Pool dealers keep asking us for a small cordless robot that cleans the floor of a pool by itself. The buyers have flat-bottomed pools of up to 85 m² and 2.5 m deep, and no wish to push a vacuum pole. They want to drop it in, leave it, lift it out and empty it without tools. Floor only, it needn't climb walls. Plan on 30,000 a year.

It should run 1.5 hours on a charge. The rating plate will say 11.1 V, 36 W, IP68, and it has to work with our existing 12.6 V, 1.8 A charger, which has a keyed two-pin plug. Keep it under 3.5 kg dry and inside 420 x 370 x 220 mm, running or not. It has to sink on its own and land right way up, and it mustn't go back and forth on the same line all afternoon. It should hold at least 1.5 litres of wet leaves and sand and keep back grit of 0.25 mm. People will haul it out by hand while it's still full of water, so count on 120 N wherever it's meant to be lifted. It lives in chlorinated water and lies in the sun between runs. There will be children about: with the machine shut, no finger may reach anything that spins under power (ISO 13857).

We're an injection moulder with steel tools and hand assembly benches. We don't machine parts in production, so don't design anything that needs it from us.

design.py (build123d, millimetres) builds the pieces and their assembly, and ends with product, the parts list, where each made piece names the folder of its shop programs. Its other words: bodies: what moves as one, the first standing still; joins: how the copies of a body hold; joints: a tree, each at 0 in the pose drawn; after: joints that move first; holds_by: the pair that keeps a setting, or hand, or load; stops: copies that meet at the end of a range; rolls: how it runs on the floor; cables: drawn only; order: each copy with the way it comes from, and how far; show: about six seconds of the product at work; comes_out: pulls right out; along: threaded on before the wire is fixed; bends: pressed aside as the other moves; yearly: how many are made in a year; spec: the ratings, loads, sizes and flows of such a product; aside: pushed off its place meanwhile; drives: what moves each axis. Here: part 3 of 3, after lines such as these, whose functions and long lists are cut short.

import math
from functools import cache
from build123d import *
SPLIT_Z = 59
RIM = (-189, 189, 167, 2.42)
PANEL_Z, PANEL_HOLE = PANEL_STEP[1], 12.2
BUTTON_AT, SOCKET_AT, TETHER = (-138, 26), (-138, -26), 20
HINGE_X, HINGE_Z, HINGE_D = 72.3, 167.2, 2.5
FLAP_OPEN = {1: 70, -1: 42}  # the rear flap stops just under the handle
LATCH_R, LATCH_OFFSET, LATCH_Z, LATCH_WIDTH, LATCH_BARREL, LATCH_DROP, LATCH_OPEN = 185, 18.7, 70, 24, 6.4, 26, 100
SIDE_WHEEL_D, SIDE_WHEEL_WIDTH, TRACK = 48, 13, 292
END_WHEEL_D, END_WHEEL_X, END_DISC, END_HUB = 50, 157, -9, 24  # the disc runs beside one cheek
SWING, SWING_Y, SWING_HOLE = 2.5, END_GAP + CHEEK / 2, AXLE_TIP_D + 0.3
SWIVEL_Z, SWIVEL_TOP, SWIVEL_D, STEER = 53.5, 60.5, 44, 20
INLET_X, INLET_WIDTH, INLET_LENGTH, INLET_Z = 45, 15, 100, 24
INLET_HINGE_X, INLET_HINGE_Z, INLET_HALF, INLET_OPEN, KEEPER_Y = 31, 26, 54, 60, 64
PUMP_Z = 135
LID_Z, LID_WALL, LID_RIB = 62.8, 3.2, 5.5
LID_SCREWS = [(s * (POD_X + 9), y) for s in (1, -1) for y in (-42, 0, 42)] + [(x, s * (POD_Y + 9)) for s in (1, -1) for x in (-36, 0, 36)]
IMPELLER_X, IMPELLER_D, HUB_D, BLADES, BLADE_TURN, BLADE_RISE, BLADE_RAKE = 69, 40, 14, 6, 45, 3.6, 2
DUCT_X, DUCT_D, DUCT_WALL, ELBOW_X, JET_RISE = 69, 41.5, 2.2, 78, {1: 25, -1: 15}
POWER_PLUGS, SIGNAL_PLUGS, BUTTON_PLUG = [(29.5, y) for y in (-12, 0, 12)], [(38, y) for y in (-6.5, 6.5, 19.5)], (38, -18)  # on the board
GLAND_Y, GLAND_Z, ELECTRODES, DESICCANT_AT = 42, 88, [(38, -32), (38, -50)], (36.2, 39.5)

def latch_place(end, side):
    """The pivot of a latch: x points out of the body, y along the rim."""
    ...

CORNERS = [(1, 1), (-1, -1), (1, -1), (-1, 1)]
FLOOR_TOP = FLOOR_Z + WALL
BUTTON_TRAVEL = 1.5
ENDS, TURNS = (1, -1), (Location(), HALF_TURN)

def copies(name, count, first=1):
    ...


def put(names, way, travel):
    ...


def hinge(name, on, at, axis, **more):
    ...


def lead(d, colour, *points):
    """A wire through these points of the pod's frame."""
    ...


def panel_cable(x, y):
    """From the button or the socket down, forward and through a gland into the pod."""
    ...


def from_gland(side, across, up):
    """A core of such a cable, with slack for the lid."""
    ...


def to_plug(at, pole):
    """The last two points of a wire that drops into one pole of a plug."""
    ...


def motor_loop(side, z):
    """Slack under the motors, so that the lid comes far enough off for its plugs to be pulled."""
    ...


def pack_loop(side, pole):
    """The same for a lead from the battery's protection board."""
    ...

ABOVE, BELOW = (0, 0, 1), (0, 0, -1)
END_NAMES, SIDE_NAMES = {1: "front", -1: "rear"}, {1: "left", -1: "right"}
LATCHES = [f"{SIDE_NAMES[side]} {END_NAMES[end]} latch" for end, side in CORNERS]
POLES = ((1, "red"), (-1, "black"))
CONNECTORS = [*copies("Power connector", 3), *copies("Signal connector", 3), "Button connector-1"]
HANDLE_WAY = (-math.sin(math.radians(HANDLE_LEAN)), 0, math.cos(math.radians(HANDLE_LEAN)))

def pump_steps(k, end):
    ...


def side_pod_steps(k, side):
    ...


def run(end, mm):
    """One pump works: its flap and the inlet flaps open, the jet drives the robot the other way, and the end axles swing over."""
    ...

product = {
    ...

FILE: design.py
    "bodies": {
        "tray": ["Tray-1"],
        "upper": ["Upper shell-1", "Hood-1", "Handle-1", "Left pod cover-1", "Right pod cover-1", "Left front scoop-1", "Left rear scoop-1", "Right front scoop-1", "Right rear scoop-1", "Pod body-1", "Pod gasket-1",
                  "Pod lid-1", "Front duct-1", "Rear duct-1", "Battery-1", "Control board-1", "Button-1", "Charging socket-1", "Socket cap-1", "Button connector-1", "Water probe-1", "Desiccant-1",
                  *(copy for name, count in {"Corner cap A": 2, "Corner cap B": 2, "Corner screw": 8, "Float": 2, "Cover screw": 4, "Handle screw": 4, "Hood screw": 4, "Hinge pin": 2, "Pod screw": 4,
                                             "Lid screw": len(LID_SCREWS), "Motor cap": 2, "Cap O-ring": 2, "Lip seal": 4, "Motor case": 2, "Motor screw": 4, "Screw O-ring": 4, "Intake guard": 2, "Pump screw": 8,
                                             "Duct clamp": 2, "Clamp screw": 4, "Duct screw": 4, "Battery pad": 4, "Board screw": 4, "Power connector": 3, "Signal connector": 3, "Panel nut": 2, "Electrode": 2,
                                             "Gland": 2, "Gland nut": 2}.items() for copy in copies(name, count))],
        "button": ["Button plunger-1"],
        **{name: [f"Latch-{k}"] for k, name in enumerate(LATCHES, 1)},
        **{f"{SIDE_NAMES[side]} wheel": [f"Side wheel-{k}"] for k, side in enumerate(ENDS, 1)},
        **{f"{END_NAMES[end]} {name}": names for k, end in enumerate(ENDS, 1) for name, names in {
            "impeller": [f"Motor rotor-{k}", f"Impeller-{k}", f"Impeller bush-{k}", f"Impeller nut-{k}"], "flap": [f"{END_NAMES[end].title()} flap-1"], "inlet": [f"Inlet flap-{k}"],
            "steering": [f"End fork-{k}", f"Swivel washer-{k}", f"Swivel screw-{k}"], "swing": [f"End axle-{k}"], "wheel": [f"End wheel-{k}"]}.items()},
    },
    "joins": [
        *([f"{name} axle-{k}", f"{name} fork-{k}", "snap"] for name in ("Side", "End") for k in (1, 2)), *([f"Impeller-{k}", f"Impeller bush-{k}", "overmould"] for k in (1, 2)),
        *([copy, "Tray-1", "snap"] for copy in copies("Drain valve", 2) + copies("Weep valve", 2) + copies("Rubber strip", 2)),
        ["Filter frame-1", "Filter mesh-1", "overmould"], ["Filter frame-1", "Tray-1", "rests"], *([copy, "Tray-1", "glue"] for copy in copies("Drain screen", 2)),
        *([f"{side} {end} scoop-1", f"{side} pod cover-1", "weld"] for side in ("Left", "Right") for end in ("front", "rear")),
        *([copy, "Hood-1", "press"] for copy in copies("Hinge pin", 2)),
        *([f"Lip seal-{k}", f"Motor cap-{(k + 1) // 2}", "press"] for k in (1, 2, 3, 4)),
        *([copy, "Pod lid-1", "glue"] for copy in copies("Electrode", 2)), ["Socket cap-1", "Charging socket-1", "press"], ["Desiccant-1", "Pod lid-1", "glue"],
        *([copy, "Pod body-1", "glue"] for copy in copies("Battery pad", 2)), *([copy, "Pod lid-1", "glue"] for copy in copies("Battery pad", 2, 3)),
        *([copy, "Control board-1", "solder"] for copy in [*CONNECTORS, "Water probe-1"]),
    ],
    "joints": [
        {"name": "lift", "type": "slide", "on": "tray", "moves": "upper", "at": [0, 0, SPLIT_Z], "axis": [0, 0, 1], "range": [0, 120], "comes_out": True, "holds_by": "hand", "after": {name: 60 for name in LATCHES}},
        {"name": "button", "type": "slide", "on": "upper", "moves": "button", "at": [*BUTTON_AT, PANEL_Z], "axis": [0, 0, -1], "range": [0, BUTTON_TRAVEL], "holds_by": "hand"},  # its own spring and catch are not drawn
        *(hinge(name, "upper", latch_place(*corner).position, -Plane(latch_place(*corner)).y_dir, range=[0, LATCH_OPEN], holds_by=[f"Latch-{k}", "Tray-1"]) for k, (name, corner) in enumerate(zip(LATCHES, CORNERS), 1)),
        *(hinge(f"{SIDE_NAMES[side]} wheel", "tray", (0, side * TRACK / 2, SIDE_WHEEL_D / 2), (0, 1, 0)) for side in ENDS),
        *(joint for k, end in enumerate(ENDS, 1) for name in [END_NAMES[end]] for joint in (
            hinge(f"{name} impeller", "upper", (end * IMPELLER_X, 0, PUMP_Z), (-end, 0, 0)),
            hinge(f"{name} flap", "upper", (end * HINGE_X, 0, HINGE_Z), (0, -end, 0), range=[0, FLAP_OPEN[end]], holds_by="load"),
            hinge(f"{name} inlet", "tray", (end * INLET_HINGE_X, 0, INLET_HINGE_Z), (0, -end, 0), range=[0, INLET_OPEN], holds_by="load"),
            hinge(f"{name} steering", "tray", (end * END_WHEEL_X, 0, SWIVEL_Z), ABOVE, range=[-STEER, STEER], holds_by=[f"Wave washer-{k}", f"Swivel washer-{k}"]),
            hinge(f"{name} swing", f"{name} steering", (end * END_WHEEL_X, end * SWING_Y, END_WHEEL_D / 2), ABOVE, range=[-SWING, SWING], holds_by="load"),
            hinge(f"{name} wheel", f"{name} swing", (end * END_WHEEL_X, 0, END_WHEEL_D / 2), (0, 1, 0)))),
    ],
    "stops": [{"joint": f"{END_NAMES[end]} {joint}", "at": at, "between": between} for k, end in enumerate(ENDS, 1) for name in [END_NAMES[end].title()] for joint, at, between in (
        ("flap", 0, [f"{name} flap-1", "Hood-1"]), ("flap", FLAP_OPEN[end], [f"{name} flap-1", "Hood-1"]), ("inlet", 0, [f"Inlet flap-{k}", "Tray-1"]), ("inlet", INLET_OPEN, [f"Inlet flap-{k}", "Tray-1"]),
        ("steering", STEER, [f"End fork-{k}", "Tray-1"]), ("steering", -STEER, [f"End fork-{k}", "Tray-1"]),
        ("swing", SWING, [f"End axle-{k}", f"End fork-{k}"]), ("swing", -SWING, [f"End axle-{k}", f"End fork-{k}"]))],
    "bends": [[copy, "Tray-1"] for copy in copies("Latch", 4)],
    "drives": [{"joint": f"{END_NAMES[end]} impeller", "by": [f"Motor case-{k}", f"Motor rotor-{k}"], "rated": 0.05, "peak": 0.12, "speed": 27000} for k, end in enumerate(ENDS, 1)],  # at 3.2 A, and at the controller's limit of 7 A
    "rolls": {"along": [1, 0, 0], "wheels": [["left wheel", "Side wheel-1"], ["right wheel", "Side wheel-2"], ["front wheel", "End wheel-1"], ["rear wheel", "End wheel-2"]]},
    # Rails: 11.1 V from the battery (J1, 7.5 A fuse, 3.2 A running) passes the main switch Q3 and feeds one motor at a time through Q1 (rear, J2) or Q2 (front, J3), in 0.75 mm2 wire;
    # 12.6 V 1.8 A from the charging socket (J4) reaches the battery through Q4, Q5 and a 3 A fuse, only while the controller finds a charger and cells at 0 to 45 C, so the pins are dead in the water;
    # 3.3 V 15 mA from U1, fed by the main switch or the charger, serves the controller, the accelerometer and the button's lamp.
    # The latching button (J5) works the gate of Q3 itself: let out, it cuts both drives and the controller from the battery.
    # Inputs: the two electrodes (J6) stop the pumps out of water, the thermistor (J7) and the water probe (J8) stop charge and pumps, the shunt tells a stall. There are no brakes or encoders.
    # Both motors have the red lead on their own plus tag. The electrodes' leads end in crimped ferrules, which are not drawn
    "cables": [
        *(lead(1.8, colour, *((end * 3.3, end * pole * 7, z) for z in (PUMP_Z - 14, 117.5)), *motor_loop(-end, 110.3 + pole), (24, -12 * end + 2 * pole, 108.5), *to_plug(POWER_PLUGS[1 - end], pole))
          for end in ENDS for pole, colour in POLES),
        *(lead(1.8, colour, *pack_loop(1, pole), (40, 10, 101.5 + pole), *to_plug(POWER_PLUGS[1], pole)) for pole, colour in POLES),
        *(lead(1, "white", *pack_loop(-1, pole), (43, -3, 99.5 + pole), *to_plug(SIGNAL_PLUGS[1], pole)) for pole in ENDS),
        *(lead(1, "blue", (x, y, LID_Z + 10), (x, y, LID_Z + 12), (x - 5, y + 2, 78.5), (30, -29, 80 + pole), (29, -23, 91 + pole), (36, -13, 97 + pole), *to_plug(SIGNAL_PLUGS[0], pole)) for pole, (x, y) in zip(ENDS, ELECTRODES)),
        panel_cable(*BUTTON_AT), panel_cable(*SOCKET_AT),
        *(lead(1.2, colour, *from_gland(1, 0, 0.7 * pole), *to_plug(SIGNAL_PLUGS[2], -pole)) for pole, colour in POLES),
        *(lead(1, colour, *from_gland(-1, 0.6 * pair, 0.6 * pole), *to_plug(BUTTON_PLUG, 2 * pair + pole)) for pair, colour in zip(ENDS, ("yellow", "green")) for pole in ENDS),
    ],
    "order": [
        {"put": ["Upper shell-1"]}, *({"put": [f"Latch-{k}"], "path": [[0, 0, 2.2], [20 * end, 20 * side, 0]]} for k, (end, side) in enumerate(CORNERS, 1)),
        put(copies("Corner cap A", 2) + copies("Corner cap B", 2), ABOVE, 50), put(copies("Corner screw", 8), BELOW, 25),
        *side_pod_steps(1, 1), *side_pod_steps(2, -1),
        {"group": "sealed pod", "steps": [
            {"put": ["Pod body-1"]}, *pump_steps(1, 1), *pump_steps(2, -1),
            put(copies("Battery pad", 2), BELOW, 45)]},

        put("@sealed pod", BELOW, 120), put(copies("Pod screw", 4), ABOVE, 45), put(copies("Duct clamp", 2), BELOW, 80), put(copies("Clamp screw", 4), BELOW, 80),
        {"put": copies("Gland", 2), "path": [[-22, 0, 0], [0, 0, -50]]}, {"put": copies("Gland nut", 2), "path": [[8, 0, 0], [0, 0, -50]]},
        put(["Button-1", "Button plunger-1", "Charging socket-1"], ABOVE, 25), put(copies("Panel nut", 2), BELOW, 25), put("Socket cap-1", ABOVE, 10),
        put("Battery-1", BELOW, 45), put("Pod gasket-1", BELOW, 10),
        {"group": "lid", "steps": [
            {"put": ["Pod lid-1"]}, put(copies("Electrode", 2), BELOW, 15), put("Desiccant-1", ABOVE, 25), put(copies("Battery pad", 2, 3), ABOVE, 10),
            {"group": "board", "steps": [{"put": ["Control board-1"]}, put(CONNECTORS, ABOVE, 10), put("Water probe-1", BELOW, 10)]}, put("@board", ABOVE, 25), put(copies("Board screw", 4), ABOVE, 25)]},
        put("@lid", BELOW, 35), put(copies("Lid screw", len(LID_SCREWS)), BELOW, 20),
        {"group": "hood", "steps": [{"put": ["Hood-1"]}, put(["Front flap-1", "Rear flap-1"], ABOVE, 50), put(copies("Hinge pin", 2), (0, -1, 0), 90)]},
        put("@hood", ABOVE, 70), put(copies("Hood screw", 4), BELOW, 80), put("Handle-1", HANDLE_WAY, 50), put(copies("Handle screw", 4), -Vector(HANDLE_WAY), 90),
        {"group": "lower half", "steps": [
            {"put": ["Tray-1"]}, put(copies("Drain screen", 2), ABOVE, 50), put(copies("Rubber strip", 2) + copies("Drain valve", 2) + copies("Weep valve", 2), BELOW, 15),
            put(copies("Side fork", 2), BELOW, 50), put(copies("Fork screw", 4), BELOW, 50), put(copies("Side wheel", 2), BELOW, 50),
            *(put(f"Side axle-{k}", (0, side, 0), 40) for k, side in enumerate(ENDS, 1)),
            *(step for k, end in enumerate(ENDS, 1) for step in (
                {"group": f"end wheel {k}", "steps": [{"put": [f"End fork-{k}"]}, put(f"End wheel-{k}", BELOW, 40), put(f"End axle-{k}", (0, -end, 0), 45)]}, put(f"@end wheel {k}", BELOW, 55))),
            put(copies("Wave washer", 2), ABOVE, 15), put(copies("Swivel washer", 2), ABOVE, 15), put(copies("Swivel screw", 2), ABOVE, 20),
            put(copies("Inlet flap", 2), ABOVE, 45), put(copies("Flap keeper", 4), ABOVE, 45), put(copies("Keeper screw", 4), ABOVE, 45),
            put(copies("Ballast", 2), ABOVE, 45), put(copies("Ballast", 2, 3), ABOVE, 45), put(copies("Ballast screw", 2), ABOVE, 50),
            {"group": "filter", "steps": [{"put": ["Filter mesh-1"]}, put("Filter frame-1", ABOVE, 10)]}, put("@filter", ABOVE, 20)]},
        {**put("@lower half", BELOW, 30), "aside": {f"Latch-{k}": [5 * end, 5 * side, 0] for k, (end, side) in enumerate(CORNERS, 1)}},
    ],
    "show": [{"move": {"button": BUTTON_TRAVEL}, "seconds": 0.3}, *run(-1, 400), *run(1, 0), {"move": {"front steering": 15, "rear steering": -15}, "seconds": 0.5}],
    "spec": {"size": [2 * RIM[1], 2 * RIM[2], 173], "grams": 3000, "volts": 11.1, "watts": 36, "ip": 68, "run_hours": 1.5,
             "loads": [{"on": "Handle-1", "newtons": 120, "way": [0, 0, 1], "at": [-115, 0, 165]}],  # lifted out full of water
             "flows": [{"of": "water", "bar": 0.05, "in": [end * INLET_X, 0, FLOOR_TOP + 2], "out": [end * (ELBOW_X + 3), 0, PUMP_Z + 5],
                        "open": {f"{END_NAMES[end]} flap": FLAP_OPEN[end], "front inlet": INLET_OPEN, "rear inlet": INLET_OPEN}} for end in ENDS]},
}
